Subject: Night vision monocular for rescue and ranger teams

We equip mountain rescue and ranger teams who search on foot at night. They need a night vision monocular with its own infrared light, used in the hand or on a helmet, in front of either eye. We expect to take 2,000 a year.

The view should be natural size within 5 %, at least 30 degrees wide, with focus from 0.3 m (maps) to infinity and eyesight adjustment from +1 to −5 dioptres. The screen must not light up the user's face. Users must see, without lowering it, when the cell is low or the infrared is on. They must be able to try it by day. If the lights come on while it runs, it must protect itself, but moonlight must not shut it down. The infrared must be laser class 1 or safer.

It may be 190 mm long, 85 mm high and 300 g with its cell. It must meet IP67, work from −30 to +50 °C and not fog inside. On the helmet it hangs by one side, and people run and jump: allow 20 times its weight. Everything is worked with gloves. One CR123A cell should last 40 hours at room temperature with infrared off, and a cell put in backwards must do no harm.

It must take our stock of 18 mm intensifier modules: 36.74 mm diameter, 31.1 mm long, 80 g, 3 V at up to 30 mA. Each has an index slot 1.6 mm wide along its side and two contact pads, 5 x 9.5 mm, 30 degrees either side of the slot and centred 21 mm behind the front face.

Our helmet arm has a shoe for a dovetail 13 mm wide with 60 degree flanks. Its catch drops into a 6.8 mm cross slot.

# The design

**What the brief comes down to**

- Shock: the unit comes to about 371 g, so 20 times its weight is 0.371 × 9.81 × 20 = 73 N through one side. The module alone gives 16 N, the cell 3.3 N.
- Hands: I allow 1 N·m on the focus ring. Through its screw, with friction 0.15, that is 1 / (0.0147 × tan 11.3°) ≈ 340 N on an end stop. The switch knob gets 0.1 N·m.

**1. Equal 27 mm lenses give natural size**

The module adds no magnification, so objective and eyepiece need equal focal lengths. At 27 mm an 18 mm image gives 2 × atan(9/27) = 37°. A 30° field would allow 33.6 mm, but at f/1.2 the front glass would grow from about 22 to 28 mm clear, and glass is already a large part of the mass. The objective has five lenses. The last is a cemented achromat, because the tube sees from red into the infrared.

**2. The cell lies on top, along the tube**

Both flanks are needed for the helmet arm, one for each eye. An upright cell on the body's rim, under the same cap, would make the unit about 91 mm high. Lying down, with its axis 37 mm above the optical axis, it gives 75 mm from eyecup to battery cap. The switch sits in front of it on the same line, and the board hangs underneath.

**3. A moulded body with turned seats**

The body is PBT-GF30. Aluminium would weigh about 1.8 times as much for the same walls, and nylon takes up water and swells. Moulding gives the outside, the windows and the coring behind the rails. The lathe then cuts what must fit: the module bore at 36.85 mm (0.11 mm play), the threads and the focus helicoid. Between 2 and 3 mm of wall remains round the module, thinnest under the board and behind the rails.

The module's slot finds a 1.5 mm pin and its front face meets a shoulder. A threaded ring presses it home through a 1 mm silicone O-ring squeezed to 0.8 mm. I estimate about 100 N, against the 16 N of shock.

**4. Two adjustments, each under one turn**

- *Focus.* 0.3 m needs 27² / (300 − 27) = 2.7 mm of travel. I give 3.5 mm. A single 1.5 mm thread would take 2.3 turns; three starts give a 4.5 mm lead and 280°. The objective cell turns as it moves, which does no harm to round lenses. A collar on the neck is set at infinity and locked. A keeper on the cell's tail stops it outward.
- *Dioptres.* One dioptre is 27² / 1000 = 0.73 mm. The cell moves 4.4 mm in and 1.5 mm out, so −6 to +2. Four starts do this in 354°. If the eyepiece turned with the eyecup on it, the slanted cup would leave the face. So the ring turns, the lens cell slides between two prongs of a fixed mount, and the eyecup sits on an adapter screwed to those prongs.

The lens cells and mount are aluminium 6061, for fine threads and 0.05 mm lens fits.

**5. Current without loose wires to the module**

Two gold-plated phosphor bronze leaves on the board reach through a window in the body and press on the module's pads. No lead joins housing and body, so the housing can be wired and tested alone.

The cell sits plus end first in a nickel-plated aluminium sleeve, which is also the minus conductor. A guard stands 0.6 mm proud of the plus contact, so a reversed cell's flat base cannot reach it; the board is to block reverse current as well. The spring presses with 1.48 N/mm × 4.8 mm = 7.1 N, twice the cell's shock load. A rubber tether keeps the cap.

**6. One knob, two lamps, one light sensor**

The knob has OFF, ON and infrared, 36° apart. Infrared comes from a bought class 1, 850 nm laser module. Low-cell and infrared lamps on the board shine into an acrylic light pipe behind the module, whose two fingers show as dots at the edge of the view.

A forward-facing phototransistor cuts the module off above about 35 lux after some 10 s, an estimate still to be tested. Moonlight is around 0.3 lux. The rubber lens cap has a 0.4 mm pinhole for trying the unit by day. Full sunlight of 100,000 lux through it equals 100,000 × (0.4 / 22)² = 33 lux through the open lens, only 6 % under the estimated cut-off, so not surely below it; a 1.5 mm hole would let in 465 lux. So fine a hole through the cap's full 2 mm would show only 23°, so the rubber thins to 0.5 mm there.

**7. Keeping water out and nitrogen in**

The sealing O-rings are squeezed 20 to 25 %. The housing gasket is 2 mm high in a 1.6 mm groove, so 20 %. The housing screws stand outside the gasket line and need no seals. The inside is purged with dry nitrogen through a screw port. The cell's room lies outside that space, so changing cells lets no damp in.

**8. A rail on each flank**

The 6061 rails carry the arm's dovetail and cross slot. Each has two M2.5 screws into brass inserts moulded into the body. With the weight 21 mm from the rail's seat and the rail prying on its edge 6.5 mm from the screws, each screw takes 73 × 21 / 6.5 / 2 = 118 N, or 35 MPa on 3.4 mm². Soft 304 yields at about 205 MPa, so even with half of that used by tightening, the total of 138 MPa stays below it.

**Making, at 2,000 a year**

- Body, housing, focus ring, dioptre ring, knob: injection moulded PBT-GF30, with draft; the rings' ribs run along the pull. Body and dioptre ring carry stock for turning.
- Light pipe and insulating plug: injection moulded, with a flat to keep the gate off the round fit.
- Lens cells, mount, eyecup adapter, collar, keeper, module ring, retainers, spacers: turned, black anodised; fork, flats and notches milled.
- Sleeve, battery cap and cell contacts: turned and nickel plated, because anodising insulates. The cap's thread and spring seat hole carry the cell's current.
- Rails: milled and hard anodised.
- Eyecup, lens cap, tether, gasket: compression moulded EPDM. The lens cap's pinhole is drilled by laser.
- Module contacts: cut from strip, bent and gilded.
- Knob hub: turned brass, moulded into the knob. Battery spring: coiled. Board: etched, placed and reflowed; its components are not drawn.
- Bought: module, lenses, switch, laser, sensor, windows, inserts, O-rings, screws and cell.

**Assembly**

1. Stack lenses and spacers in both cells and tighten the retainers.
2. Fit index pin and stop collar to the body. Screw in the objective with its focus ring, then fit the keeper from inside.
3. Slide in module and light pipe; tighten the module ring.
4. Fit mount, eyepiece cell, dioptre ring and adapter.
5. Build, wire and test the housing. Press in the gasket and screw the housing down.
6. Purge and plug. Fit cell and cap, set infinity and lock the collar.
7. Add tether, rails, label, eyecup and lens cap.

Threaded rings and machine screws get locking compound.

**Check against the brief**

- Natural size: met, 27/27. Field: met, 37°.
- Focus to 0.3 m: met, 3.5 mm against 2.7 mm. Dioptres: met, +2 to −6.
- Length: met, 168 mm, or 171 mm at nearest focus. Height: met, 75 mm.
- **Mass: missed.** About 371 g against 300 g. Module, glass and cell alone are 163 g. The 300 g in the specification is an aim, not this unit's weight. Reaching it means taking 71 g, a third, out of the other 208 g, or new, lighter optics. Question to the buyer: is 371 g acceptable, or shall we redesign for 300 g?
- Running time: met. 1,500 mAh / 30 mA = 50 h at the module's highest current, less the board's small draw. With infrared on, expect about 25 h.
- Module, arm (on either side, for either eye) and CR123A: fit by their sizes.
- Reversed cell: met by the guard.
- Infrared class: met by the bought module's rating.
- Face light, warning dots and gloved use: to be tested.
- Shock: the rail screws hold by calculation; the inserts in the plastic and the whole unit are to be tested.
- End stops: the threads hold. 340 N is 4 MPa on the keeper's 86 mm² of aluminium and 2.4 MPa on the collar's 140 mm² of PBT, which shear at some 200 and 50 MPa. Not shown yet: that the M2 screw keeps the collar from turning, which needs a sum, and that the switch's stops take 0.1 N·m, which needs its maker's figure.
- IP67, fogging and temperature: to be tested. The weak spot is the gasket, since only two screws at mid-length hold it down and its corners lie up to 24 mm away. How far the gasket lifts the housing's ends must be worked out before release; if it loses its squeeze there, the housing needs screws near the corners.
- Bright-light cut-off: to be tested. The sensor is not under the lens cap, so a daytime trial lasts only seconds before the unit switches off and must be turned to OFF. That misses the trial by day: the sensor must be darkened too, but only while the lens cap is on. How is still to be worked out: the cap turns with the objective, so a flap on it would not stay over the sensor, which stands still 34 mm from the axis. The pinhole's size is to be tested along with the cut-off; if that leaves too little room, the hole must shrink (0.3 mm gives 19 lux).

The model that follows still lacks a way to darken the sensor. It must be in before release, and so must the buyer's answer on mass and the sum on the gasket's lift.

design.py (build123d, millimetres) builds the pieces and their assembly, and ends with product, the parts list, where each made piece names the folder of its shop programs. Its other words: bodies: what moves as one, the first standing still; joins: how the copies of a body hold; joints: a tree, each at 0 in the pose drawn; holds_by: the pair that keeps a setting, or hand, or load; loose: taken away before the rest moves; stops: copies that meet at the end of a range; couples: gears, screws, belts and cables; cables: drawn only; order: each copy with the way it comes from, and how far; show: about six seconds of the product at work; stands: false if it is held, hung or bolted down; comes_out: pulls right out; slings: cloth or cord fast to two bodies; yearly: how many are made in a year; spec: the ratings, loads, sizes and flows of such a product. Part 1 of 2:

FILE: design.py
"""Night vision monocular, 1x, with an 18 mm intensifier module and an infrared laser."""
import math
from functools import cache
from itertools import accumulate

from build123d import *

# Names that end in _X are stations along the optical axis: 0 at the middle of the body's box, + toward the eye.
# Names that end in _Z are heights above that axis. Threads are (major diameter, pitch).
AXIS_HEIGHT = 26
DRAFT = 1
EDGE = 0.25  # chamfer of turned corners
FIT, GLUE, MOULDED = 0.05, 0.1, 0.2  # play on a diameter: turned fits, turned seats that are glued or greased, moulded seats
STRETCH = 0.6  # of rubber over its seat, on a diameter
GATE_FLAT = 0.6  # depth of the flat that keeps a gate's vestige off the bore round a moulded rim
RIBS, FLUTE_W, FLUTE_DEPTH = 36, 1.5, 0.6

# Both adjustments run on trapezoidal helicoids, (major diameter, starts), and take less than one turn
FOCUS_HELICOID, DIOPTRE_HELICOID = (30, 3), (38, 4)
HELIX_PITCH, HELIX_DEPTH, HELIX_TIP, HELIX_ANGLE, HELIX_GAP = 1.5, 0.7, 0.6, 30, 0.1  # the gap lies over the crests, on a diameter

# Intensifier module, 18 mm format, and what holds it
MODULE_D, MODULE_L, MODULE_X = 36.74, 31.1, -17
MODULE_END_X = MODULE_X + MODULE_L
INPUT_D, INPUT_DEPTH, OUTPUT_D, SCREEN_D, SCREEN_DEPTH, SCREEN_R = 26, 0.9, 21, 19, 3.1, 40  # the cathode lies behind 4.7 mm of window glass
PAD_X, PAD_L, PAD_W, PAD_ANGLE = 4, 9.5, 5, 30
INDEX_W, INDEX_Z, PIN_D, PIN_L, PIN_X, PIN_Z = 1.6, 17.2, 1.5, 4, -14.5, 17.4
PIPE_D, PIPE_BORE, PIPE_T, PIPE_TAB, LED_Y = 36.6, 30, 1.8, 1.2, 3.2
FINGER_W, FINGER_Z, FACET, FACET_ANGLE = 2.6, 7.4, 1.5, 41
MODULE_RING_X, MODULE_RING_L, MODULE_RING_BORE, CUSHION_D = MODULE_END_X + PIPE_T + 0.2, 3.2, 31, 33

# Body
BODY_D, BOX_L, RIM_Z, REAR_X, CORNER = 43, 47, 20.5, 27, 1.5
BASE_D, BASE_X = 36.5, -25.2
PANEL_X, PANEL_L, PANEL_Z, PANEL_R, PANEL_DEPTH, GRIP_L, GRIP_D, GRIP_STEP = 1.5, 40, 1.5, 4, 0.4, 33, 1.6, 30
NECK_D, NECK_X, COLLAR_THREAD = 32.8, -38.5, (34, 0.75)
FOCUS_THREAD_X, SEAL_BORE, SEAL_BORE_X = -32.4, 28.2, -30.7
CHAMBER_D, CHAMBER_X, SEAT_D, SEAT_X, MODULE_BORE = 30.6, -24.3, 34.4, -21, 36.85
REAR_THREAD, RELIEF_X, REAR_BORE, REAR_BORE_X = (38, 0.75), 14.8, 38.6, 24.2
SADDLE_R, FLOOR_Z, LEDGE_Z, LEDGE_X, STOCK = 20.6, 11.5, 14.5, 16, 0.3
WALL, GROOVE_W, GROOVE_DEPTH, GASKET_W, GASKET_H, BAY_R, NIB_AT = 3.2, 1.5, 1.6, 1, 2, 3.1, 12
CONTACT_WINDOW, LED_WINDOW, LED_X = (7, 24), (2.6, 9), 14.6
CORINGS, CORING_DEPTH = [(0, 6.8, 30, 3), (-2, 10, 7, 7)], 3  # behind the rails: (station, height, length, width)
RIM_RELIEF = 0.3  # between the housing and the rear boss
# M2.5 inserts stand on pins in the mould, so the plastic fills their knurls and groove before the bores are turned
INSERT_KNURL_D, INSERT_D, INSERT_BORE, RAIL_INSERT_L, HOUSING_INSERT_L = 3.8, 3.2, 2.5, 3, 4

# Dovetail rail
RAIL_L, RAIL_W, RAIL_H, RAIL_R, RAIL_Z, RAIL_SINK, EAR_H = 44.2, 13, 5, 5, 11.2, 0.5, 2.2
DOVETAIL_L, RAMP, DOVETAIL_ANGLE, DOVETAIL_LAND = 35.6, 1.8, 60, 0.3  # flank angle
CATCH_W, POCKET_L, POCKET_W, POCKET_DEPTH, RAIL_HOLE_D, RAIL_HOLE_X = 6.8, 13.4, 4.6, 2, 5.5, 10.8
RAIL_SCREW_X, RAIL_SCREW_SEAT, COUNTERBORE_D, CLEAR_D = 19, 1.2, 4.7, 2.7

# Battery housing
DECK_Z, BATTERY_Z, DECK_WALL, HUMP_WALL = 28, 37, 2, 1.4
HUMP_R, HUMP_X, HUMP_END_X, HOOP_R, HOOP_X = 11, -16.2, 21.5, 11.2, 13.3
THROAT_R, BOSS_R, BOSS_X, BOSS_END_X = 10.6, 11.9, 22.9, 24
BULKHEAD_X, BULKHEAD_T, NOSE_ROOM_R = -7, 2.2, 4.5
NOSE_R, NOSE_X, PLATE_R, PLATE_X, PLATE_FOOT_R = 8.2, -25, 7.7, -29.3, 5.3
BLISTER_R, BLISTER_Y, BLISTER_Z, BLISTER_X, BLISTER_TOP_X, BLISTER_FOOT_X = 3.2, -15, 31, -24.3, -20.7, -15.9
SCREW_X, SCREW_Y, NOTCH_W, NOTCH_Z = -2, 18.1, 6.5, 26.5
LABEL_X, LABEL_L, LABEL_Z, LABEL_H, LABEL_T = -1.1, 22.4, 38.2, 18, 0.15
LASER_D, LASER_L, LASER_Z, LASER_WINDOW_D, WINDOW_T = 6, 10, 26, 7, 0.8
SENSOR_D, SENSOR_L, SENSOR_Z, SENSOR_WINDOW_D = 2.4, 3, 30, 3.5
PURGE_X, PURGE_Y, PURGE_GROOVE_D, PURGE_GROOVE_DEPTH, LUG_Z = 9, 16.3, 5, 0.6, 22

# Switch and knob
SWITCH_D, SWITCH_L, SWITCH_X, BUSH_THREAD, BUSH_FLAT, SWITCH_STEP = 12.7, 9, -26.3, (7, 0.75), 3.1, 36
SHAFT_D, SHAFT_FLAT, SHAFT_X = 3.2, 1.1, -40
NUT_D, NUT_L = 10, 4
KNOB_D, KNOB_X, KNOB_L, POINTER_W, POINTER_R, POINTER_SLOPE, KNOB_SCREW_X = 12.6, -42, 8.5, 4.5, 7.8, 2.5, -37.5
KNOB_HUB_D, KNOB_GROOVE_X, KNOB_GROOVE_W, KNOB_HOLE_D = 8.5, -35.8, 1.2, 2.2  # a knurled and grooved brass hub carries the set screw's thread

# Battery: a CR123A cell, plus end first, in a sleeve that is the minus pole like the cell's can
CELL_D, CELL_L, CELL_X, CELL_BORE, NUB_D, NUB_L = 17, 34.5, -1, 17.3, 5.6, 1.2
SLEEVE_D, SLEEVE_X, SLEEVE_FLOOR_X, SLEEVE_END_X, CAP_THREAD, CAP_SEAL_BORE = 18.9, -12, -4.3, 33.5, (21, 1), 21.5
SQUARE, SQUARE_D, SLEEVE_SEAL_L = 13.4, 16, 1.5  # the sleeve's square end keys it in the bulkhead
TAG_D, TAG_T, TAG_W, TAG_BEND, TAG_TAIL, TAG_ANGLE = 4.2, 0.3, 2.2, 3, 6, 45  # M2 solder tag
TAG_X = BULKHEAD_X - TAG_D / 2 - MOULDED  # the tag and its screw keep the sleeve in
PLUG_X, PLUG_SPIGOT_D, PLUG_SPIGOT_L, GUARD_D, GUARD_H = SLEEVE_FLOOR_X + 1.2, 4.8, 3, 7.5, 0.6  # the guard keeps a reversed cell off the contact
BUTTON_D, BUTTON_T, BUTTON_PIN_D, SOLDER_POST_X = 6, 0.8, 2.4, -8
SEAT_FLANGE_D, SEAT_T, SEAT_PIN_D, SEAT_PIN_L, SEAT_SPIGOT_L, CAP_FLOOR_X = 11, 0.8, 3, 2, 1.2, 40.5
SPRING_D, SPRING_WIRE, SPRING_FREE, SPRING_X, SPRING_END_X = 10.5, 0.8, 11, CELL_X + CELL_L, CAP_FLOOR_X - SEAT_T

# Battery cap and tether
FLANGE_END_X, CAP_X, CAP_D, SERRATION_END_X, SERRATIONS, SERRATION_MODULE = 25.3, 25.5, 24.6, 35.3, 80, 0.3
DOME_D, DOME_X, DOME_END_X, STUD_D, STUD_X, STUD_END_X, STUD_NECK_D = 20, 36.8, 43.5, 7, 45.3, 46.7, 5
TETHER_W, TETHER_T, TETHER_ANGLE, TETHER_SWEEP, TETHER_REACH = 6, 1.5, 42, 17, 26
TETHER_EYE_D, TETHER_FOOT_D, TETHER_SCREW_R, TETHER_BEND, TETHER_LUG_W = 9, 7, 18, 2.5, 6.6  # the screw lies midway between the gasket's groove and the deck
PILOT_D = 1.75  # for 2.2 mm tapping screws

# Board and contacts, which hang in the housing
BOARD_X, BOARD_END_X, BOARD_W, BOARD_T, BOARD_Z, POST_D = -15, 16, 26, 1, 22.8, 4.6
POSTS, PILOT_L, RESTS, REST_D = [(-7.2, 8.8), (-7.2, -8.8)], 6.2, [(13, 11.3), (13, -11.3)], 2.4
LEAF_W, LEAF_T, LEAF_TAB_W, LEAF_TAB_L, LEAF_HOLE_D, LEAF_LEG, LEAF_TIP = 3, 0.2, 1.2, 1.8, 1.5, 1, 1.5
LEAF_ROOT_R, LEAF_TIP_R, LEAF_SLOPE, BOARD_R, BOARD_HOLE_D = 0.6, 1, 40, 1, 2.4
WIRE_PITCH = 2.7
WIRE_PADS = {name: (-13, k * WIRE_PITCH)
             for k, name in enumerate(("sensor", "sensor return", "common", "on", "ir", "laser", "laser return", "plus", "minus"), -4)}

# Objective, 27 mm f/1.2, corrected for 600 to 900 nm: (front radius, rear radius, thickness at the seat); the last lens is a cemented doublet
OBJECTIVE = [(30, 119, 1.4), (22, 35, 1.4), (-80, 17.4, 6.1), (60, -26.9, 1.7), (18.3, 21.2, 8.9)]
OBJECTIVE_GAPS, OBJECTIVE_D, OBJECTIVE_CLEAR, OBJECTIVE_RETAINER = [3, 3, 6.5, 6.5], 24, 22.3, (25, 0.5)
OBJECTIVE_SEAT_X, FOCUS_STROKE, RETAINER_L = MODULE_X + INPUT_DEPTH - 4, 3.5, 3
BARREL_D, BARREL_X, HOOD_D, WAIST_D, WAIST_X, WAIST_END_X = 31.5, -66, 29, 27.5, -60, -48
HUB_D, HUB_GRIP, FOCUS_SEAL_X = 30.3, 0.06, -26  # the focus ring is pressed onto the hub's straight knurl
INFINITY_PLAY = 0.6  # room to set infinity inward
FOCUS_SCREW_X, FOCUS_SCREW_END_X = NECK_X + 1.2, SEAL_BORE_X - INFINITY_PLAY
KEEPER_D, KEEPER_THREAD, KEEPER_X, TAIL_X = 30.2, (26.5, 0.5), CHAMBER_X + FOCUS_STROKE, -17.7
SPANNER_W, SPANNER_DEPTH = 1.5, 1
FOCUS_D, FOCUS_X, HUB_L, COLLAR_D, COLLAR_X, COLLAR_END_X = 37, -42.5, 3.5, 38, -30.5, -25.7
COLLAR_SCREW_Z, COLLAR_THREAD_END_X = 1.9, COLLAR_END_X - 1.5
LENS_CAP_X, LENS_CAP_D, CONE_X, PANELS_END_X, LIP_X, LIP_D, LENS_CAP_END_X = -68, 34.2, -58.9, -47.5, -44.5, 37.2, -42.9
CAP_PANELS, VENT_D, VENT_X, VENT_ANGLE = 12, 1.3, -56.2, 15
PINHOLE_D, PINHOLE_WEB, PINHOLE_MOUTH = 0.4, 0.5, 4  # a cone behind the thin web keeps the view open

# Eyepiece, 27 mm: index 1.79, and 1.92 in the middle lens
EYEPIECE = [(0, -38.8, 2.1), (0, -38.8, 2.1), (-41.7, 78.5, 4.5), (0, -38.8, 2.1), (0, -38.8, 2.1)]
EYEPIECE_GAPS, EYEPIECE_D, EYEPIECE_CLEAR, EYEPIECE_RETAINER = [5.5, 4.7, 1.2, 4.7], 26, 24.3, (27, 0.5)
EYEPIECE_SEAT_X = MODULE_END_X - SCREEN_DEPTH + 10.6
EYE_CELL_D, EYE_CELL_X, EYE_SEAL_X, EYE_CELL_END_X, FLATS = 30, EYEPIECE_SEAT_X - 1, 26.5, 54.2, 30.6
SEGMENT_X, SEGMENT_END_X, DIOPTRE_IN, DIOPTRE_OUT = 34.5, 41.5, 4.4, 1.5
MOUNT_X, MOUNT_FLANGE_D, FORK_THREAD, FORK_END_X, PRONG_W, JOURNAL_D, JOURNAL_L = 19.8, 40.5, (36, 0.75), 50, 14, 38.5, 1.5
ADAPTER_X, ADAPTER_D, ADAPTER_END_X, BEAD_D, BEAD_X, BEAD_W = SEGMENT_END_X + DIOPTRE_OUT, 40.5, 51.5, 38.9, 46.6, 2

# Dioptre ring and eyecup
DIOPTRE_D, DIOPTRE_X, DIOPTRE_END_X, DIOPTRE_NECK_D, RIBS_X, RIB_BEVEL = 42.5, 27.9, 44.5, 40.8, 28.6, 0.8
PRELOAD_GAP = 0.85  # for a greased O-ring of 1, which holds the ring against the mount's flange
DIOPTRE_NUT_X, DIOPTRE_NUT_END_X = DIOPTRE_X + JOURNAL_L, ADAPTER_X - 0.3
EYECUP_X, EYECUP_WALL, BAND_D, SEAM_X, BAND_END_X = 45, 1.5, 44, 48.3, 52.3
BELLOWS = [(53.2, 19), (56.3, 21), (59.6, 19), (61, 19.3)]  # (station, radius)
FLARE = [(64.5, 23.9), (69.5, 27), (85, 31.6), (102, 34)]
EYECUP_RIM = [(63, -35), (79.5, 0), (101, 36)]  # (station, height)


def sin(angle):
    return math.sin(math.radians(angle))


def cos(angle):
    return math.cos(math.radians(angle))


def tan(angle):
    return math.tan(math.radians(angle))


def stack(front, lenses, gaps):
    """The stations of each lens's and spacer's front seat, and of the last rear seat."""
    return list(accumulate([t for lens, gap in zip(lenses, gaps + [0]) for t in (lens[2], gap)][:-1], initial=front))


OBJECTIVE_XS = stack(OBJECTIVE_SEAT_X - stack(0, OBJECTIVE, OBJECTIVE_GAPS)[-1], OBJECTIVE, OBJECTIVE_GAPS)
EYEPIECE_XS = stack(EYEPIECE_SEAT_X, EYEPIECE, EYEPIECE_GAPS)
LEAF_CURL_R = MODULE_D / 2 + LEAF_TIP_R + LEAF_T
LEAF_ARM = (BOARD_Z - LEAF_LEG - (LEAF_ROOT_R + LEAF_T / 2) * cos(LEAF_SLOPE) - LEAF_CURL_R * cos(PAD_ANGLE)
            + (LEAF_TIP_R + LEAF_T / 2) * cos(LEAF_SLOPE)) / sin(LEAF_SLOPE)
LEAF_Y = (LEAF_CURL_R * sin(PAD_ANGLE) - (LEAF_TIP_R + LEAF_T / 2) * sin(LEAF_SLOPE) - LEAF_ARM * cos(LEAF_SLOPE)
          - (LEAF_ROOT_R + LEAF_T / 2) * (1 - sin(LEAF_SLOPE)))
TETHER_Y, TETHER_Z = TETHER_SCREW_R * cos(TETHER_ANGLE), BATTERY_Z - TETHER_SCREW_R * sin(TETHER_ANGLE)
TETHER_FOOT = BOX_L / 2 - DOME_END_X + TETHER_T / 2
TETHER_EYES = [(0, TETHER_T / 2, TETHER_EYE_D, STUD_NECK_D + 0.2), (TETHER_SCREW_R, TETHER_FOOT, TETHER_FOOT_D, 2.4)]  # (x, z, diameter, hole)
RAIL_Y = BODY_D / 2 - RAIL_SINK
RAIL_PLACES = [Pos(0, side * RAIL_Y, RAIL_Z) * Rot(X=-90 * side) for side in (-1, 1)]
RAIL_HOLES = [rail * Pos(X=side * RAIL_SCREW_X) for rail in RAIL_PLACES for side in (-1, 1)]
HOUSING_HOLES = [Pos(SCREW_X, side * SCREW_Y, RIM_Z) for side in (-1, 1)]
INSERTS = [(place, RAIL_INSERT_L) for place in RAIL_HOLES] + [(place, HOUSING_INSERT_L) for place in HOUSING_HOLES]
UP, DOWN = (Align.CENTER, Align.CENTER, Align.MIN), (Align.CENTER, Align.CENTER, Align.MAX)


# Features that several pieces share

def turned(start, outside, inside=None, edge=EDGE):
    """A stepped solid about z, whose origin lies at the station start. Rows are (diameter, end) or, for a cone,
    (diameter, end, diameter there). Outer corners are chamfered."""
    def side(rows):
        begins = [start] + [row[1] for row in rows]
        return [p for x, (d, end, *cone) in zip(begins, rows) for p in ((d / 2, x - start), ((cone or [d])[0] / 2, end - start))]
    corners = [Vector(p) for p in dict.fromkeys(side(outside) + side(inside or [(0, outside[-1][1])])[::-1])]
    points = []
    for before, p, after in zip(corners[-1:] + corners, corners, corners[1:] + corners[:1]):
        a, b = before - p, after - p
        size = min(edge, a.length / 2.5, b.length / 2.5)
        outer = p.X > 0 and size > 0.05 and b.normalized().cross(a.normalized()).Z > 0.99
        points += [p + a.normalized() * size, p + b.normalized() * size] if outer else [p]
    with BuildPart() as part:
        with BuildSketch(Plane.XZ):
            Polygon(*points, align=None)
        revolve(axis=Axis.Z)
    return part.part


def rod(d, x0, x1, y=0, z=0, draft=0):
    """A cylinder along x; with draft it narrows from x0 to x1."""
    plane = Plane((x0, y, z), z_dir=(x1 - x0, 0, 0))
    length = abs(x1 - x0)
    return Solid.make_cone(d / 2, d / 2 - length * tan(draft), length, plane) if draft else Solid.make_cylinder(d / 2, length, plane)


def flutes(d, length, depth=FLUTE_DEPTH):
    """The grooves between a grip's ribs. They deepen toward z = 0, for draft."""
    with BuildPart() as groove:
        for z, grow in ((0, length * tan(DRAFT / 2)), (length, 0)):
            with BuildSketch(Plane.XY.offset(z)):
                root, half = d / 2 - depth - grow, FLUTE_W / 2 - 0.2 + grow
                Polygon((root, -half), (root + 1.5, -half - 0.5), (root + 1.5, half + 0.5), (root, half), align=None)
        loft()
    return [Rot(Z=360 * (k + 0.5) / RIBS) * groove.part for k in range(RIBS)]


def crest(helicoid, male):
    """The diameter to which a helicoid's screw or nut is turned before its grooves are cut."""
    return helicoid[0] - HELIX_GAP if male else helicoid[0] - 2 * HELIX_DEPTH + HELIX_GAP


def helix_grooves(helicoid, male, x0, x1, origin):
    """Right-handed grooves about z between two stations, one turn each, on a piece whose origin lies at the station origin.
    On the +x side, the nut's grooves lie at whole pitches from station 0, and the screw's halfway between."""
    d, starts = helicoid
    root, mouth = (d / 2 - HELIX_DEPTH, d / 2 + 0.1) if male else (d / 2, d / 2 - HELIX_DEPTH - 0.1)
    tip, top = HELIX_TIP / 2, HELIX_TIP / 2 + abs(mouth - root) * tan(HELIX_ANGLE / 2)
    with BuildPart() as turn:
        with BuildLine() as path:
            Helix(starts * HELIX_PITCH, starts * HELIX_PITCH, root)
        with BuildSketch(Plane.XZ):
            Polygon((root, -tip), (mouth, -top), (mouth, top), (root, tip), align=None)
        sweep(path=path.line, is_frenet=True)
    return [Pos(Z=(k + male / 2) * HELIX_PITCH - origin) * turn.part
            for k in range(math.floor(x0 / HELIX_PITCH) - starts, math.ceil(x1 / HELIX_PITCH) + 1)]


def grooved(blank, helicoid, male, x0, x1, origin):
    """The blank with a helicoid between two stations."""
    with BuildPart() as land:
        with Locations((0, 0, x0 - origin)):
            Cylinder(BODY_D, x1 - x0, align=UP)
    with BuildPart() as part:
        add(blank)
        for groove in helix_grooves(helicoid, male, x0, x1, origin):
            add(groove & land.part or [], mode=Mode.SUBTRACT)
    return part.part


def notched(ring, z):
    """Two opposite notches for a ring spanner, in the face at z."""
    with BuildPart() as part:
        add(ring)
        with Locations((0, 0, z)):
            Box(BODY_D, SPANNER_W, 2 * SPANNER_DEPTH, mode=Mode.SUBTRACT)
    return part.part


def side_hole(z, d=2, start=0):
    """A hole for a set screw, from the radius start toward +x."""
    return Solid.make_cylinder(d / 2, BODY_D / 2, Plane((start, 0, z), z_dir=(1, 0, 0)))


def arch(r, foot, y=0, z=BATTERY_Z):
    """A round-topped outline that stands on the height foot, with draft on its sides."""
    half = r / cos(DRAFT) + (z - foot) * tan(DRAFT)
    with BuildSketch() as outline:
        with BuildLine():
            crown = CenterArc((y, z), r, DRAFT, 180 - 2 * DRAFT)
            Polyline(crown @ 1, (y - half, foot), (y + half, foot), crown @ 0)
        make_face()
    return outline.sketch


def hump(r, x0, x1, foot, y=0, z=BATTERY_Z, lean=DRAFT):
    """An arch along x, with draft all round; lean is that of its rear end."""
    top = min(z + r + 1, foot + (x1 - x0 - 0.5) / tan(lean))
    with BuildPart() as part:
        with BuildSketch(Plane.YZ.offset(x0)):
            add(arch(r, foot, y, z))
        extrude(amount=x1 - x0)
        with BuildSketch(Plane.XZ):
            Polygon((x0, foot), (x1, foot), (x1 - (top - foot) * tan(lean), top), (x0 + (top - foot) * tan(DRAFT), top), align=None)
        extrude(amount=BODY_D, both=True, mode=Mode.INTERSECT)
    return part.part


def square(grow=0.0):
    """The section of the battery sleeve's end."""
    with BuildSketch() as section:
        Circle((SQUARE_D + grow) / 2)
        Rectangle(SQUARE + grow, SQUARE + grow, mode=Mode.INTERSECT)
    return section.sketch


def insert_outside(length):
    """Its face lies on z = 0."""
    return Rot(X=180) * turned(0, [(INSERT_KNURL_D, 1), (INSERT_D, 1.7), (INSERT_KNURL_D, length - 0.6), (INSERT_D, length)], edge=0)

def insert_pin(length):
    """The room for a screw, through an insert and past it."""
    return Rot(X=180) * turned(0, [(INSERT_BORE, length), (INSERT_BORE, length + 0.5, 1.8)], edge=0)


def rim_line(grow):
    """The line of the gasket, which passes inside the two housing screws, moved outward by grow."""
    with BuildSketch() as line:
        Rectangle(BOX_L - WALL, BODY_D - WALL)
        with Locations((SCREW_X, SCREW_Y), (SCREW_X, -SCREW_Y)):
            Circle(BAY_R, mode=Mode.SUBTRACT)
        fillet([v for v in line.vertices() if abs(v.Y) > SCREW_Y + 1], 2.4)
        offset(amount=grow)
    return line.sketch


def band(width):
    with BuildSketch() as strip:
        add(rim_line(width / 2))
        add(rim_line(-width / 2), mode=Mode.SUBTRACT)
    return strip.sketch

# Body, housing and rail

@cache
def body_moulding():
    """The body as it leaves the mould, with stock on its neck and in its bores."""
    r = BODY_D / 2
    with BuildPart() as saddle:  # the well under the board, down to the tube's wall
        with BuildSketch(Plane.XY.offset(RIM_Z)):
            add(rim_line(-WALL / 2))
        extrude(amount=FLOOR_Z - RIM_Z, taper=DRAFT)
        add(rod(2 * SADDLE_R, -BOX_L, BOX_L), mode=Mode.SUBTRACT)
        with Locations(*[(side * (LEDGE_X + 5), 0, LEDGE_Z) for side in (-1, 1)]):
            Box(10, BODY_D, LEDGE_Z, align=DOWN, mode=Mode.SUBTRACT)
    with BuildPart() as panel:
        with BuildSketch(Plane.XZ):
            with Locations((PANEL_X, PANEL_Z - r)):
                RectangleRounded(PANEL_L, BODY_D, PANEL_R)
        extrude(amount=BODY_D, both=True)
        add(rod(BODY_D - 2 * PANEL_DEPTH, -BOX_L, BOX_L), mode=Mode.SUBTRACT)
        Box(BOX_L, BODY_D - 2 * PANEL_DEPTH, RIM_Z, align=UP, mode=Mode.SUBTRACT)
    with BuildPart() as grip:
        Cylinder(GRIP_D / 2, GRIP_L, rotation=(0, 90, 0))
        fillet(grip.edges().filter_by(GeomType.CIRCLE), GRIP_D * 0.45)
    with BuildPart() as flank:  # fills the undercut behind a rib beside the parting
        with BuildSketch(Plane.XZ):
            RectangleRounded(GRIP_L - 0.1, GRIP_D - 0.04, GRIP_D * 0.45)
        extrude(amount=GRIP_D)
    with BuildPart() as corings:
        for x, z, length, width in CORINGS:
            with BuildSketch(Plane.XZ.offset(RAIL_Y)), Locations((x, z)):
                RectangleRounded(length, width, 1)
            extrude(amount=-CORING_DEPTH, taper=DRAFT)
        add(rod(2 * SADDLE_R, -BOX_L, BOX_L), mode=Mode.SUBTRACT)
        mirror(about=Plane.XZ)
    with BuildPart() as body:
        with BuildSketch(Plane.YZ):
            with BuildLine():
                belly = CenterArc((0, 0), r, 180, 180)
                Polyline(belly @ 1, (r, RIM_Z), (-r, RIM_Z), belly @ 0)
            make_face()
        extrude(amount=BOX_L / 2, both=True)
        fillet(body.faces().sort_by(Axis.X)[0].edges().filter_by_position(Axis.Z, -r, RIM_Z - 1), 1)
        chamfer(body.faces().sort_by(Axis.X)[-1].edges().filter_by(Axis.Z), 0.4)
        add(rod(BODY_D - 0.4, BOX_L / 2, REAR_X, draft=DRAFT))
        with Locations((0, 0, RIM_Z)):
            Box(BOX_L + 2 * RIM_RELIEF, BODY_D, WALL, align=UP, mode=Mode.SUBTRACT)
        add(rod(BASE_D, -BOX_L / 2, BASE_X))
        add(rod(COLLAR_THREAD[0] + 3 * STOCK, BASE_X, NECK_X, draft=DRAFT / 2))
        add(panel.part, mode=Mode.SUBTRACT)
        add([Rot(X=k * GRIP_STEP) * Pos(PANEL_X, 0, GRIP_D / 2 - r - 0.05 * bool(k)) * grip.part for k in range(-2, 3)])
        rib = r + 0.05 - GRIP_D / 2
        add([Pos(PANEL_X, side * rib * sin(GRIP_STEP), -rib * cos(GRIP_STEP)) * Rot(Z=90 - 90 * side) * flank.part for side in (-1, 1)])
        add(saddle.part, mode=Mode.SUBTRACT)
        with BuildSketch(Plane.XY.offset(BOARD_Z)):
            for x, size in ((PAD_X, CONTACT_WINDOW), (LED_X, LED_WINDOW)):
                with Locations((x, 0)):
                    RectangleRounded(*size, 1)
        extrude(amount=FLOOR_Z - BOARD_Z, taper=DRAFT, mode=Mode.SUBTRACT)
        with BuildSketch(*RAIL_PLACES):  # a seat for a rail on each side
            RectangleRounded(RAIL_L + 0.2, RAIL_W + 0.2, RAIL_R + 0.1)
        extrude(amount=1, mode=Mode.SUBTRACT)
        add(corings.part, mode=Mode.SUBTRACT)
        add([place * room(length) for place, length in INSERTS for room in (insert_outside, insert_pin)], mode=Mode.SUBTRACT)
        add(body_cores(), mode=Mode.SUBTRACT)
    return body.part


def body_cores():
    """The bores as moulded: the neck's, then three steps from the rear."""
    return [rod(SEAL_BORE - STOCK, NECK_X, CHAMBER_X + STOCK, draft=DRAFT * 0.6), rod(MODULE_BORE - STOCK, REAR_X, MODULE_X + STOCK, draft=DRAFT * 0.6),
            rod(SEAT_D, MODULE_X + STOCK, SEAT_X, draft=DRAFT), rod(CHAMBER_D - STOCK, SEAT_X, CHAMBER_X + STOCK, draft=DRAFT)]


BODY_BORES = [(crest(FOCUS_HELICOID, False), FOCUS_THREAD_X), (FOCUS_HELICOID[0] + 0.2, SEAL_BORE_X), (SEAL_BORE + 0.8, SEAL_BORE_X + 0.4, SEAL_BORE),
              (SEAL_BORE, CHAMBER_X), (CHAMBER_D, MODULE_X), (MODULE_BORE, RELIEF_X), (REAR_THREAD[0] + 0.2, MODULE_RING_X), (REAR_THREAD[0], REAR_BORE_X - 0.3),
              (REAR_THREAD[0], REAR_BORE_X, REAR_BORE), (REAR_BORE, REAR_X)]
NECK_STEPS = [(NECK_D, COLLAR_X + INFINITY_PLAY), (COLLAR_THREAD[0], BASE_X), (BASE_D + 1, -BOX_L / 2), (2 * BODY_D, REAR_X)]


def body_turning():
    """What the lathe leaves standing, before it cuts the helicoid."""
    return turned(NECK_X, NECK_STEPS, BODY_BORES)


def make_body():
    with BuildPart() as body:
        add(body_moulding())
        add(Location(Plane.YZ.offset(NECK_X)) * grooved(body_turning(), FOCUS_HELICOID, False, NECK_X - 0.5, FOCUS_THREAD_X + 0.5, NECK_X), mode=Mode.INTERSECT)
        with Locations((PIN_X, 0, PIN_Z)):
            Cylinder((PIN_D + GLUE) / 2, 2 * PIN_L, align=UP, mode=Mode.SUBTRACT)
    return body.part


@cache
def housing_moulding():
    """The battery housing as it leaves the mould."""
    ceiling, half = DECK_Z - DECK_WALL, BOX_L / 2
    slope = math.degrees(math.atan2(BLISTER_FOOT_X - BLISTER_TOP_X, BLISTER_Z + BLISTER_R - DECK_Z))
    with BuildPart() as barrel:
        add(hump(HUMP_R, HUMP_X, HUMP_END_X, ceiling))
        fillet([e for e in barrel.edges() if e.bounding_box().size.Z > 1], 1.2)
    with BuildPart() as hoop:
        add(hump(HOOP_R, HOOP_X, HUMP_END_X - 1.5, ceiling))
    with BuildPart() as boss:  # flares to take the sleeve's O-ring
        for r, x in ((THROAT_R, HUMP_END_X - 1), (BOSS_R + 0.1, BOSS_X)):
            with BuildSketch(Plane.YZ.offset(x)):
                add(arch(r, ceiling + 0.5))
        loft()
        add(rod(2 * BOSS_R, BOSS_X, BOSS_END_X, z=BATTERY_Z))
    with BuildPart() as blister:
        add(hump(BLISTER_R, BLISTER_X, BLISTER_FOOT_X + DECK_WALL * tan(slope), ceiling, BLISTER_Y, BLISTER_Z, slope))
        fillet([e for e in blister.edges() if e.bounding_box().size.Z > 0.5], 0.6)
    with BuildPart() as plate:
        with BuildSketch(Plane.YZ.offset(-half + 1)):
            with BuildLine():
                lean = math.degrees(math.asin((PLATE_R - PLATE_FOOT_R) / (BATTERY_Z - LASER_Z)))
                top = CenterArc((0, BATTERY_Z), PLATE_R, -lean, 180 + 2 * lean)
                foot = CenterArc((0, LASER_Z), PLATE_FOOT_R, 180 + lean, 180 - 2 * lean)
                Line(top @ 1, foot @ 0)
                Line(foot @ 1, top @ 0)
            make_face()
        extrude(amount=-half + 1 - PLATE_X, dir=(-1, 0, 0), taper=DRAFT)
        fillet(plate.faces().sort_by(Axis.X)[0].edges(), 0.8)
    with BuildPart() as room:
        with BuildSketch(Plane.XY.offset(RIM_Z)):
            add(rim_line(-WALL / 2))
        extrude(amount=ceiling - RIM_Z, taper=DRAFT)
        with BuildSketch(Plane.XY.offset(LUG_Z)):  # lugs for the purge screw and the tether's screw
            with Locations((PURGE_X, PURGE_Y + 3)):
                SlotCenterToCenter(6, 6, rotation=90)
            with Locations((half, TETHER_Y)):
                RectangleRounded(2 * (half - BOARD_END_X - 0.5), TETHER_LUG_W, 1)
        extrude(amount=ceiling - LUG_Z + 1, taper=-DRAFT, mode=Mode.SUBTRACT)
        add(hump(HUMP_R - HUMP_WALL, HUMP_X + HUMP_WALL, HUMP_END_X - DECK_WALL, ceiling))
        add(hump(NOSE_ROOM_R, WALL - half + 0.2, 0, ceiling))
        add(hump(BLISTER_R - HUMP_WALL, WALL - half + 0.2, BLISTER_FOOT_X + DECK_WALL * tan(slope) - HUMP_WALL, ceiling, BLISTER_Y, BLISTER_Z, slope))
        with BuildSketch(Plane.XY.offset(ceiling)), Locations((BULKHEAD_X + BULKHEAD_T / 2, 0)):
            Rectangle(BULKHEAD_T, 2 * HUMP_R)
        extrude(amount=2 * HUMP_R, taper=-DRAFT * 0.6, mode=Mode.SUBTRACT)
        for places, d, height in ((POSTS, POST_D, 2 * HUMP_R), (RESTS, REST_D, WALL)):  # carry the board
            with Locations(*[(x, y, BOARD_Z + BOARD_T) for x, y in places]):
                Cone(d / 2, d / 2 + height * tan(DRAFT * 0.6), height, align=UP, mode=Mode.SUBTRACT)
    with BuildPart() as housing:
        with BuildSketch(Plane.XY.offset(RIM_Z)):
            RectangleRounded(BOX_L, BODY_D, CORNER)
        extrude(amount=DECK_Z - RIM_Z, taper=DRAFT)
        fillet(housing.faces().sort_by(Axis.Z)[-1].edges(), 1.2)
        add([barrel.part, hoop.part, boss.part, blister.part, plate.part, hump(NOSE_R, NOSE_X, 0, ceiling)])
        add(room.part, mode=Mode.SUBTRACT)
        with Locations(*[(x, y, BOARD_Z + BOARD_T) for x, y in POSTS]):
            Cylinder(PILOT_D / 2, PILOT_L, align=UP, mode=Mode.SUBTRACT)
        with BuildSketch(Plane.XY.offset(RIM_Z)):
            add(band(GROOVE_W))
        extrude(amount=GROOVE_DEPTH, mode=Mode.SUBTRACT)
        with Locations((SCREW_X, SCREW_Y, NOTCH_Z), (SCREW_X, -SCREW_Y, NOTCH_Z)):
            Cone(CLEAR_D / 2 + 0.1, CLEAR_D / 2, NOTCH_Z - RIM_Z, align=DOWN, mode=Mode.SUBTRACT)
        with BuildSketch(Plane.XY.offset(NOTCH_Z)):
            with Locations((SCREW_X, SCREW_Y + 3), (SCREW_X, -SCREW_Y - 3)):
                SlotCenterToCenter(5, NOTCH_W, rotation=90)
        extrude(amount=DECK_WALL, mode=Mode.SUBTRACT)
        add(front_cores() + rear_cores(), mode=Mode.SUBTRACT)
    return housing.part


def front_cores():
    """The holes for the switch's bush, the laser, the sensor and their windows."""
    with BuildPart() as bush:
        with BuildSketch(Plane.YZ.offset(PLATE_X)), Locations((0, BATTERY_Z)):
            Circle(BUSH_THREAD[0] / 2 + 0.1)
            with Locations((0, BUSH_FLAT + 0.1)):
                Rectangle(SWITCH_D, 1, align=(Align.CENTER, Align.MIN), mode=Mode.SUBTRACT)
        extrude(amount=SWITCH_X - 0.8 - PLATE_X)
    inside = WALL + 0.5 - BOX_L / 2
    return [bush.part, rod(LASER_WINDOW_D + MOULDED, PLATE_X, PLATE_X + WINDOW_T, z=LASER_Z),
            rod(LASER_D + 2 * MOULDED, PLATE_X, inside, z=LASER_Z, draft=DRAFT / 2),
            rod(SENSOR_WINDOW_D + MOULDED, BLISTER_X, BLISTER_X + WINDOW_T + 0.2, BLISTER_Y, SENSOR_Z),
            rod(SENSOR_D + MOULDED, BLISTER_X, inside, BLISTER_Y, SENSOR_Z)]


def rear_cores():
    """The seats of the switch and the battery sleeve with their O-rings, and the tether's pilot hole."""
    key_x = BULKHEAD_X - WALL
    with BuildPart() as key:
        for x in (key_x, SLEEVE_FLOOR_X):
            with BuildSketch(Plane.YZ.offset(x)), Locations((0, BATTERY_Z)):
                add(square(GLUE + 2 * (x - key_x) * tan(DRAFT * 0.6)))
        loft()
    return [rod(SWITCH_D + 0.6, key_x, SWITCH_X, z=BATTERY_Z, draft=DRAFT * 0.6), rod(BUSH_THREAD[0] + 2.6, SWITCH_X, SWITCH_X - 0.8, z=BATTERY_Z), key.part,
            rod(SLEEVE_D + 1.25 * MOULDED, BOSS_END_X, HUMP_END_X - DECK_WALL - 0.6, z=BATTERY_Z, draft=DRAFT / 2),
            rod(SLEEVE_D + 1.55, BOSS_END_X, BOSS_END_X - SLEEVE_SEAL_L, z=BATTERY_Z),
            rod(PILOT_D, BOX_L / 2, BOX_L / 2 - 5.8, TETHER_Y, TETHER_Z)]


def make_housing():
    with BuildPart() as housing:
        add(housing_moulding())
        with Locations((PURGE_X, PURGE_Y, DECK_Z)):
            Cylinder(1.5, DECK_Z - RIM_Z, align=DOWN, mode=Mode.SUBTRACT)  # M3 purge port
    return housing.part


def make_gasket():
    with BuildPart() as gasket:
        with BuildSketch():
            add(band(GASKET_W))
        extrude(amount=GASKET_H)
        with BuildSketch(Plane.XY.offset(GASKET_H)):  # nibs keep it in its groove
            with GridLocations(BOX_L - WALL, 2 * NIB_AT, 2, 2):
                Circle((GROOVE_W + GLUE) / 2)
            with GridLocations(2 * NIB_AT, BODY_D - WALL, 2, 2):
                Circle((GROOVE_W + GLUE) / 2)
        extrude(amount=-GASKET_H / 2)
    return gasket.part


def make_rail():
    flank = RAIL_H - DOVETAIL_LAND
    neck = RAIL_W / 2 - (flank - EAR_H) / tan(DOVETAIL_ANGLE)
    with BuildPart() as dovetail:
        with BuildSketch(Plane.YZ):
            Polygon((0, EAR_H), (neck, EAR_H), (RAIL_W / 2, flank), (RAIL_W / 2, RAIL_H), (0, RAIL_H), align=None)
            mirror(about=Plane.YZ)
        extrude(amount=DOVETAIL_L / 2, both=True)
        with BuildSketch(Plane.XZ), Locations((0, RAIL_H / 2)):
            ends = Rectangle(DOVETAIL_L, RAIL_H)
            chamfer(ends.vertices().group_by(Axis.Y)[-1], RAMP)
        extrude(amount=RAIL_W, both=True, mode=Mode.INTERSECT)
        Box(CATCH_W, RAIL_W, RAIL_H, align=UP, mode=Mode.SUBTRACT)
    with BuildPart() as rail:
        with BuildSketch():
            RectangleRounded(RAIL_L, RAIL_W, RAIL_R)
        extrude(amount=RAIL_H)
        with Locations((0, 0, EAR_H)):
            Box(RAIL_L, RAIL_W, RAIL_H, align=UP, mode=Mode.SUBTRACT)
        add(dovetail.part)
        with BuildSketch(Plane.XY.offset(RAIL_H)):
            SlotOverall(POCKET_L, POCKET_W)
        extrude(amount=-POCKET_DEPTH, mode=Mode.SUBTRACT)
        with Locations((0, 0, RAIL_H)):
            with GridLocations(2 * RAIL_HOLE_X, 0, 2, 1):
                Hole(RAIL_HOLE_D / 2)
            with GridLocations(2 * RAIL_SCREW_X, 0, 2, 1):
                CounterBoreHole(CLEAR_D / 2, COUNTERBORE_D / 2, RAIL_H - RAIL_SCREW_SEAT)
    return rail.part


# Objective

def objective_cell_turning():
    front, groove = OBJECTIVE_XS[0], SEAL_BORE - 2.4  # for an O-ring of 1.5
    return turned(BARREL_X,
                  [(BARREL_D, WAIST_X), (WAIST_D, WAIST_END_X), (BARREL_D, FOCUS_X), (HUB_D, FOCUS_X + HUB_L),
                   (FOCUS_HELICOID[0] - 2 * HELIX_DEPTH - 0.2, FOCUS_SCREW_X), (crest(FOCUS_HELICOID, True), FOCUS_SCREW_END_X),
                   (SEAL_BORE - GLUE, FOCUS_SEAL_X - 1), (groove, FOCUS_SEAL_X + 1), (SEAL_BORE - GLUE, KEEPER_X),
                   (KEEPER_THREAD[0] - 0.7, KEEPER_X + 1), (KEEPER_THREAD[0], TAIL_X)],
                  [(HOOD_D, front - RETAINER_L - 0.5), (OBJECTIVE_RETAINER[0], front), (OBJECTIVE_RETAINER[0] + 0.1, front + 1),
                   (OBJECTIVE_D + FIT, OBJECTIVE_SEAT_X), (OBJECTIVE_CLEAR, TAIL_X)], edge=0.15)


def make_objective_cell():
    return grooved(objective_cell_turning(), FOCUS_HELICOID, True, FOCUS_SCREW_X - 0.5, FOCUS_SCREW_END_X + 0.5, BARREL_X)


def make_spacer(d, clear, length):
    return turned(0, [(d - FIT, length)], [(clear, length)], edge=0)


def make_retainer(thread, clear):
    """Its face at z = 0 bears on the lens."""
    return notched(turned(0, [(thread[0] - 0.6, 0.3, thread[0]), (thread[0], RETAINER_L)], [(clear, RETAINER_L)], edge=0), RETAINER_L)


def make_keeper():
    return notched(turned(KEEPER_X, [(KEEPER_D, TAIL_X)], [(KEEPER_THREAD[0], TAIL_X)]), TAIL_X - KEEPER_X)


def make_stop_collar():
    with BuildPart() as collar:
        add(turned(COLLAR_X, [(COLLAR_D, COLLAR_END_X)], [(COLLAR_THREAD[0], COLLAR_THREAD_END_X), (COLLAR_THREAD[0], COLLAR_END_X, COLLAR_THREAD[0] + 1)]))
        add(side_hole(COLLAR_SCREW_Z), mode=Mode.SUBTRACT)
    return collar.part


def make_focus_ring():
    length = COLLAR_X - FOCUS_X
    with BuildPart() as ring:
        add(turned(0, [(FOCUS_D - 2 * length * tan(DRAFT / 2), length, FOCUS_D)],
                   [(HUB_D - HUB_GRIP, HUB_L), (NECK_D + 0.5, length, NECK_D + 0.7)]))
        add(flutes(FOCUS_D, length), mode=Mode.SUBTRACT)
    return ring.part

def make_lens_cap():
    cone, fade = CONE_X - LENS_CAP_X, PANELS_END_X - LENS_CAP_X
    fade_d = LENS_CAP_D + (LIP_D - 0.4 - LENS_CAP_D) * (PANELS_END_X - CONE_X) / (LIP_X - CONE_X)
    with BuildPart() as panel:  # one of the wedge-shaped pads on the cone
        with BuildSketch(Plane.YZ):
            Polygon((-2.6, cone), (2.6, cone), (1.9, fade), (-1.9, fade), align=None)
        extrude(amount=LIP_D)
        add(turned(0, [(LENS_CAP_D + 0.9, cone), (LENS_CAP_D + 0.9, fade, fade_d + 0.1)], [(BARREL_D + 1, fade)], edge=0), mode=Mode.INTERSECT)
    with BuildPart() as cap:
        add(turned(LENS_CAP_X, [(LENS_CAP_D - 0.2, CONE_X, LENS_CAP_D), (LENS_CAP_D, LIP_X, LIP_D - 0.4), (LIP_D, LENS_CAP_END_X)],
                   [(PINHOLE_D, LENS_CAP_X + PINHOLE_WEB), (PINHOLE_D, BARREL_X, PINHOLE_MOUTH), (BARREL_D - STRETCH, LENS_CAP_END_X)], edge=0.5))
        add(flutes(LENS_CAP_D, cone, 0.4), mode=Mode.SUBTRACT)
        add([Rot(Z=360 * k / CAP_PANELS) * panel.part for k in range(CAP_PANELS)])
        with Locations(Rot(Z=180 - VENT_ANGLE) * Pos(LENS_CAP_D / 2, 0, VENT_X - LENS_CAP_X)):
            Sphere(VENT_D / 2, mode=Mode.SUBTRACT)
    return cap.part


# Module ring, light pipe and contacts

def make_module_ring():
    ring = turned(0, [(REAR_THREAD[0], MODULE_RING_L)], [(CUSHION_D + 2.3, 0.6), (MODULE_RING_BORE, MODULE_RING_L)], edge=0.15)
    return notched(ring, MODULE_RING_L)


def make_light_pipe():
    """Each LED shines down a finger, whose facet throws the light rearward and a little outward, as the eyepiece takes it."""
    with BuildPart() as pipe:
        with BuildSketch():
            Circle(PIPE_D / 2)
            Circle(PIPE_BORE / 2, mode=Mode.SUBTRACT)
            with Locations((-LED_Y, FINGER_Z), (LED_Y, FINGER_Z)):
                Rectangle(FINGER_W, PIPE_BORE / 2 - FINGER_Z, align=(Align.CENTER, Align.MIN))
            with PolarLocations(PIPE_D / 2 + 0.8, 2, 80, 40):  # flats that take the light in
                Rectangle(2, 8, mode=Mode.SUBTRACT)
            with Locations((0, -PIPE_D / 2)):
                Rectangle(PIPE_D, 2 * GATE_FLAT, mode=Mode.SUBTRACT)
        extrude(amount=PIPE_T)
        with BuildSketch(Plane.YZ):
            Polygon((FINGER_Z, 0), (FINGER_Z + FACET * tan(FACET_ANGLE), 0), (FINGER_Z, FACET), align=None)
        extrude(amount=LED_Y + FINGER_W, both=True, mode=Mode.SUBTRACT)
        with Locations((0, INDEX_Z + 0.55, 0)):
            Box(INDEX_W - 0.2, 1, PIPE_TAB, align=DOWN)
    return pipe.part


def make_contact():
    """Its origin lies where the leg meets the board; the leaf runs toward +y."""
    with BuildPart() as leaf:
        with BuildLine(Plane.YZ) as path:
            leg = Line((0, 0), (0, -LEAF_LEG))
            root = JernArc((0, -LEAF_LEG), (0, -1), LEAF_ROOT_R + LEAF_T / 2, 90 - LEAF_SLOPE)
            arm = Line(root @ 1, root @ 1 + (root % 1) * LEAF_ARM)
            curl = JernArc(arm @ 1, arm % 1, LEAF_TIP_R + LEAF_T / 2, LEAF_SLOPE)
            Line(curl @ 1, curl @ 1 + (curl % 1) * LEAF_TIP)
        with BuildSketch():
            Rectangle(LEAF_W, LEAF_T)
        sweep(path=path.line)
        Box(LEAF_TAB_W, LEAF_T, LEAF_TAB_L, align=UP)
    return leaf.part


def make_board():
    """It lies with its parts down, so its y is the product's -y."""
    with BuildPart() as board:
        with BuildSketch():
            with Locations(((BOARD_X + BOARD_END_X) / 2, 0)):
                RectangleRounded(BOARD_END_X - BOARD_X, BOARD_W, BOARD_R)
            with Locations(*[(x, -y) for x, y in POSTS]):
                Circle(BOARD_HOLE_D / 2, mode=Mode.SUBTRACT)
            with Locations((PAD_X, LEAF_Y), (PAD_X, -LEAF_Y)):
                Circle(LEAF_HOLE_D / 2, mode=Mode.SUBTRACT)
        extrude(amount=BOARD_T)
    return board.part


# Eyepiece

def eyepiece_mount_turning():
    root = SEGMENT_X - DIOPTRE_IN  # of the fork, where a cone leads the O-ring in
    return turned(MOUNT_X, [(REAR_THREAD[0], REAR_BORE_X + 0.1), (REAR_BORE - 1.6, REAR_BORE_X + 1.6), (REAR_BORE - GLUE, REAR_X),
                            (MOUNT_FLANGE_D, DIOPTRE_X), (JOURNAL_D, DIOPTRE_X + JOURNAL_L - 0.3), (FORK_THREAD[0], FORK_END_X)],
                  [(EYE_CELL_D + FIT, root - 0.8), (EYE_CELL_D + FIT, root, FLATS), (FLATS, FORK_END_X)])


def make_eyepiece_mount():
    with BuildPart() as mount:
        add(eyepiece_mount_turning())
        with BuildSketch(Plane.XY.offset(SEGMENT_X - DIOPTRE_IN - MOUNT_X)):  # leaves two prongs
            Circle(BODY_D / 2)
            Rectangle(BODY_D, PRONG_W, mode=Mode.SUBTRACT)
            Rectangle(FLATS + GLUE, BODY_D)
        extrude(amount=FORK_END_X, mode=Mode.SUBTRACT)
    return mount.part


def eyepiece_cell_turning():
    rear = EYEPIECE_XS[-1]
    return turned(EYE_CELL_X, [(EYE_CELL_D, EYE_SEAL_X - 0.7), (EYE_CELL_D - 1.55, EYE_SEAL_X + 0.7), (EYE_CELL_D, SEGMENT_X),
                               (crest(DIOPTRE_HELICOID, True), SEGMENT_END_X), (EYE_CELL_D, EYE_CELL_END_X)],
                  [(EYEPIECE_CLEAR, EYEPIECE_SEAT_X), (EYEPIECE_D + FIT, rear - 1), (EYEPIECE_RETAINER[0] + 0.1, rear), (EYEPIECE_RETAINER[0], EYE_CELL_END_X)])


def make_eyepiece_cell():
    with BuildPart() as cell:
        add(grooved(eyepiece_cell_turning(), DIOPTRE_HELICOID, True, SEGMENT_X - 0.5, SEGMENT_END_X + 0.5, EYE_CELL_X))
        Box(FLATS, BODY_D, EYE_CELL_END_X, align=UP, mode=Mode.INTERSECT)
    return cell.part


def dioptre_ring_turning():
    bore = JOURNAL_D + MOULDED
    return turned(DIOPTRE_X, [(DIOPTRE_D + 2, DIOPTRE_END_X)],
                  [(bore, DIOPTRE_NUT_X), (crest(DIOPTRE_HELICOID, False), DIOPTRE_NUT_END_X), (bore, DIOPTRE_END_X)], edge=0.15)


def dioptre_ring_moulding():
    """With stock in its bore and on its rear face."""
    length = DIOPTRE_END_X + STOCK - DIOPTRE_X
    taper, core = 2 * length * tan(DRAFT / 2), crest(DIOPTRE_HELICOID, False) - 2 * STOCK
    with BuildPart() as ring:
        add(turned(DIOPTRE_X, [(DIOPTRE_NECK_D, RIBS_X), (DIOPTRE_NECK_D, RIBS_X + RIB_BEVEL, DIOPTRE_D - taper), (DIOPTRE_D - taper, DIOPTRE_END_X + STOCK, DIOPTRE_D)],
                   [(core - 2 * taper, DIOPTRE_END_X + STOCK, core)], edge=0))
        add(flutes(DIOPTRE_D, length), mode=Mode.SUBTRACT)
    return ring.part


def make_dioptre_ring():
    with BuildPart() as ring:
        add(dioptre_ring_moulding())
        add(grooved(dioptre_ring_turning(), DIOPTRE_HELICOID, False, DIOPTRE_NUT_X - 0.5, DIOPTRE_NUT_END_X + 0.5, DIOPTRE_X), mode=Mode.INTERSECT)
    return ring.part


def make_eyecup_adapter():
    return turned(ADAPTER_X, [(JOURNAL_D, DIOPTRE_END_X + PRELOAD_GAP), (ADAPTER_D, BEAD_X), (BEAD_D, BEAD_X + BEAD_W), (ADAPTER_D, ADAPTER_END_X)],
                  [(FORK_THREAD[0] + 0.5, EYECUP_X, FORK_THREAD[0]), (FORK_THREAD[0], FORK_END_X - 1.2), (FORK_THREAD[0] + 0.2, FORK_END_X), (EYE_CELL_D + 1, ADAPTER_END_X)])


def eyecup_form(depth, seat):
    """All that lies more than depth under the eyecup's skin; seat is the outline from the first fold back to the front."""
    def at(row):
        return row[1] - depth, row[0] - EYECUP_X + depth * 0.6 * (row in FLARE[:2] + BELLOWS[-1:])
    with BuildPart() as form:
        with BuildSketch(Plane.XZ):
            with BuildLine():
                ThreePointArc(*map(at, BELLOWS[:3]))
                Line(*map(at, BELLOWS[2:]))
                ThreePointArc(*map(at, BELLOWS[3:] + FLARE[:2]))
                ThreePointArc(*map(at, FLARE[1:]))
                front = [(r, x - EYECUP_X) for x, r in seat]
                Polyline(at(BELLOWS[0]), *front, (0, front[-1][1]), (0, at(FLARE[-1])[1]), at(FLARE[-1]))
            make_face()
        revolve(axis=Axis.Z)
    return form.part


def make_eyecup():
    grip, bead, mouth, band = (ADAPTER_D - STRETCH) / 2, (BEAD_D - STRETCH / 2) / 2, ADAPTER_D / 2 + 0.3, BAND_D / 2
    with BuildPart() as cup:
        add(eyecup_form(0, [(BAND_END_X, band - 0.9), (SEAM_X, band - 0.5), (SEAM_X, band - 0.35), (EYECUP_X + 1.5, band - 0.3), (EYECUP_X + 0.7, band), (EYECUP_X, band - 0.3)]))
        add(eyecup_form(EYECUP_WALL, [(ADAPTER_END_X, BELLOWS[0][1] - EYECUP_WALL), (ADAPTER_END_X, grip), (BEAD_X + BEAD_W, grip),
                                      (BEAD_X + BEAD_W - 0.1, bead), (BEAD_X + 0.5, bead), (BEAD_X, grip), (EYECUP_X + 0.9, grip),
                                      (EYECUP_X + 0.4, mouth), (EYECUP_X, mouth)]), mode=Mode.SUBTRACT)
        with BuildSketch(Plane.YZ):
            with BuildLine():
                rim = [(z, x - EYECUP_X) for x, z in EYECUP_RIM]
                ThreePointArc(*rim)
                Polyline(rim[2], (rim[2][0], 2 * BOX_L), (rim[0][0], 2 * BOX_L), rim[0])
            make_face()
        extrude(amount=BODY_D, both=True, mode=Mode.SUBTRACT)
    return cup.part


# Battery and switch

def battery_sleeve_turning():
    return turned(SLEEVE_X, [(SQUARE_D, SLEEVE_FLOOR_X), (SLEEVE_D, BOSS_END_X), (CAP_D, FLANGE_END_X), (CAP_SEAL_BORE - GLUE, FLANGE_END_X + 0.5),
                             (CAP_SEAL_BORE - 1.6, FLANGE_END_X + 2.1), (CAP_THREAD[0], SLEEVE_END_X)],
                  [(PLUG_SPIGOT_D + MOULDED, PLUG_X), (CELL_BORE, SLEEVE_END_X)], edge=0.12)


def make_battery_sleeve():
    with BuildPart() as sleeve:
        add(battery_sleeve_turning())
        with BuildSketch():
            Circle(SLEEVE_D / 2)
            Rectangle(SQUARE, SQUARE, mode=Mode.SUBTRACT)
        extrude(amount=SLEEVE_FLOOR_X - SLEEVE_X, mode=Mode.SUBTRACT)
        add(Rot(Z=-90) * side_hole(TAG_X - SLEEVE_X), mode=Mode.SUBTRACT)
    return sleeve.part


def make_plug():
    with BuildPart() as plug:
        add(turned(PLUG_X - PLUG_SPIGOT_L, [(PLUG_SPIGOT_D, PLUG_X), (CELL_BORE - MOULDED, CELL_X + GUARD_H)],
                   [(BUTTON_PIN_D + MOULDED, CELL_X - BUTTON_T), (GUARD_D, CELL_X + GUARD_H)]))
        with Locations(((CELL_BORE - MOULDED) / 2, 0)):
            Box(2 * GATE_FLAT, CELL_BORE, CELL_BORE, mode=Mode.SUBTRACT)
    return plug.part


def make_plus_contact():
    return turned(SOLDER_POST_X, [(BUTTON_PIN_D, CELL_X - BUTTON_T), (BUTTON_D, CELL_X)], edge=0.15)


def make_spring_seat():
    return turned(SPRING_END_X - SEAT_SPIGOT_L, [(SPRING_D - 2 * SPRING_WIRE - GLUE, SPRING_END_X), (SEAT_FLANGE_D, CAP_FLOOR_X),
                                                 (SEAT_PIN_D + 0.02, CAP_FLOOR_X + SEAT_PIN_L)], edge=0.15)
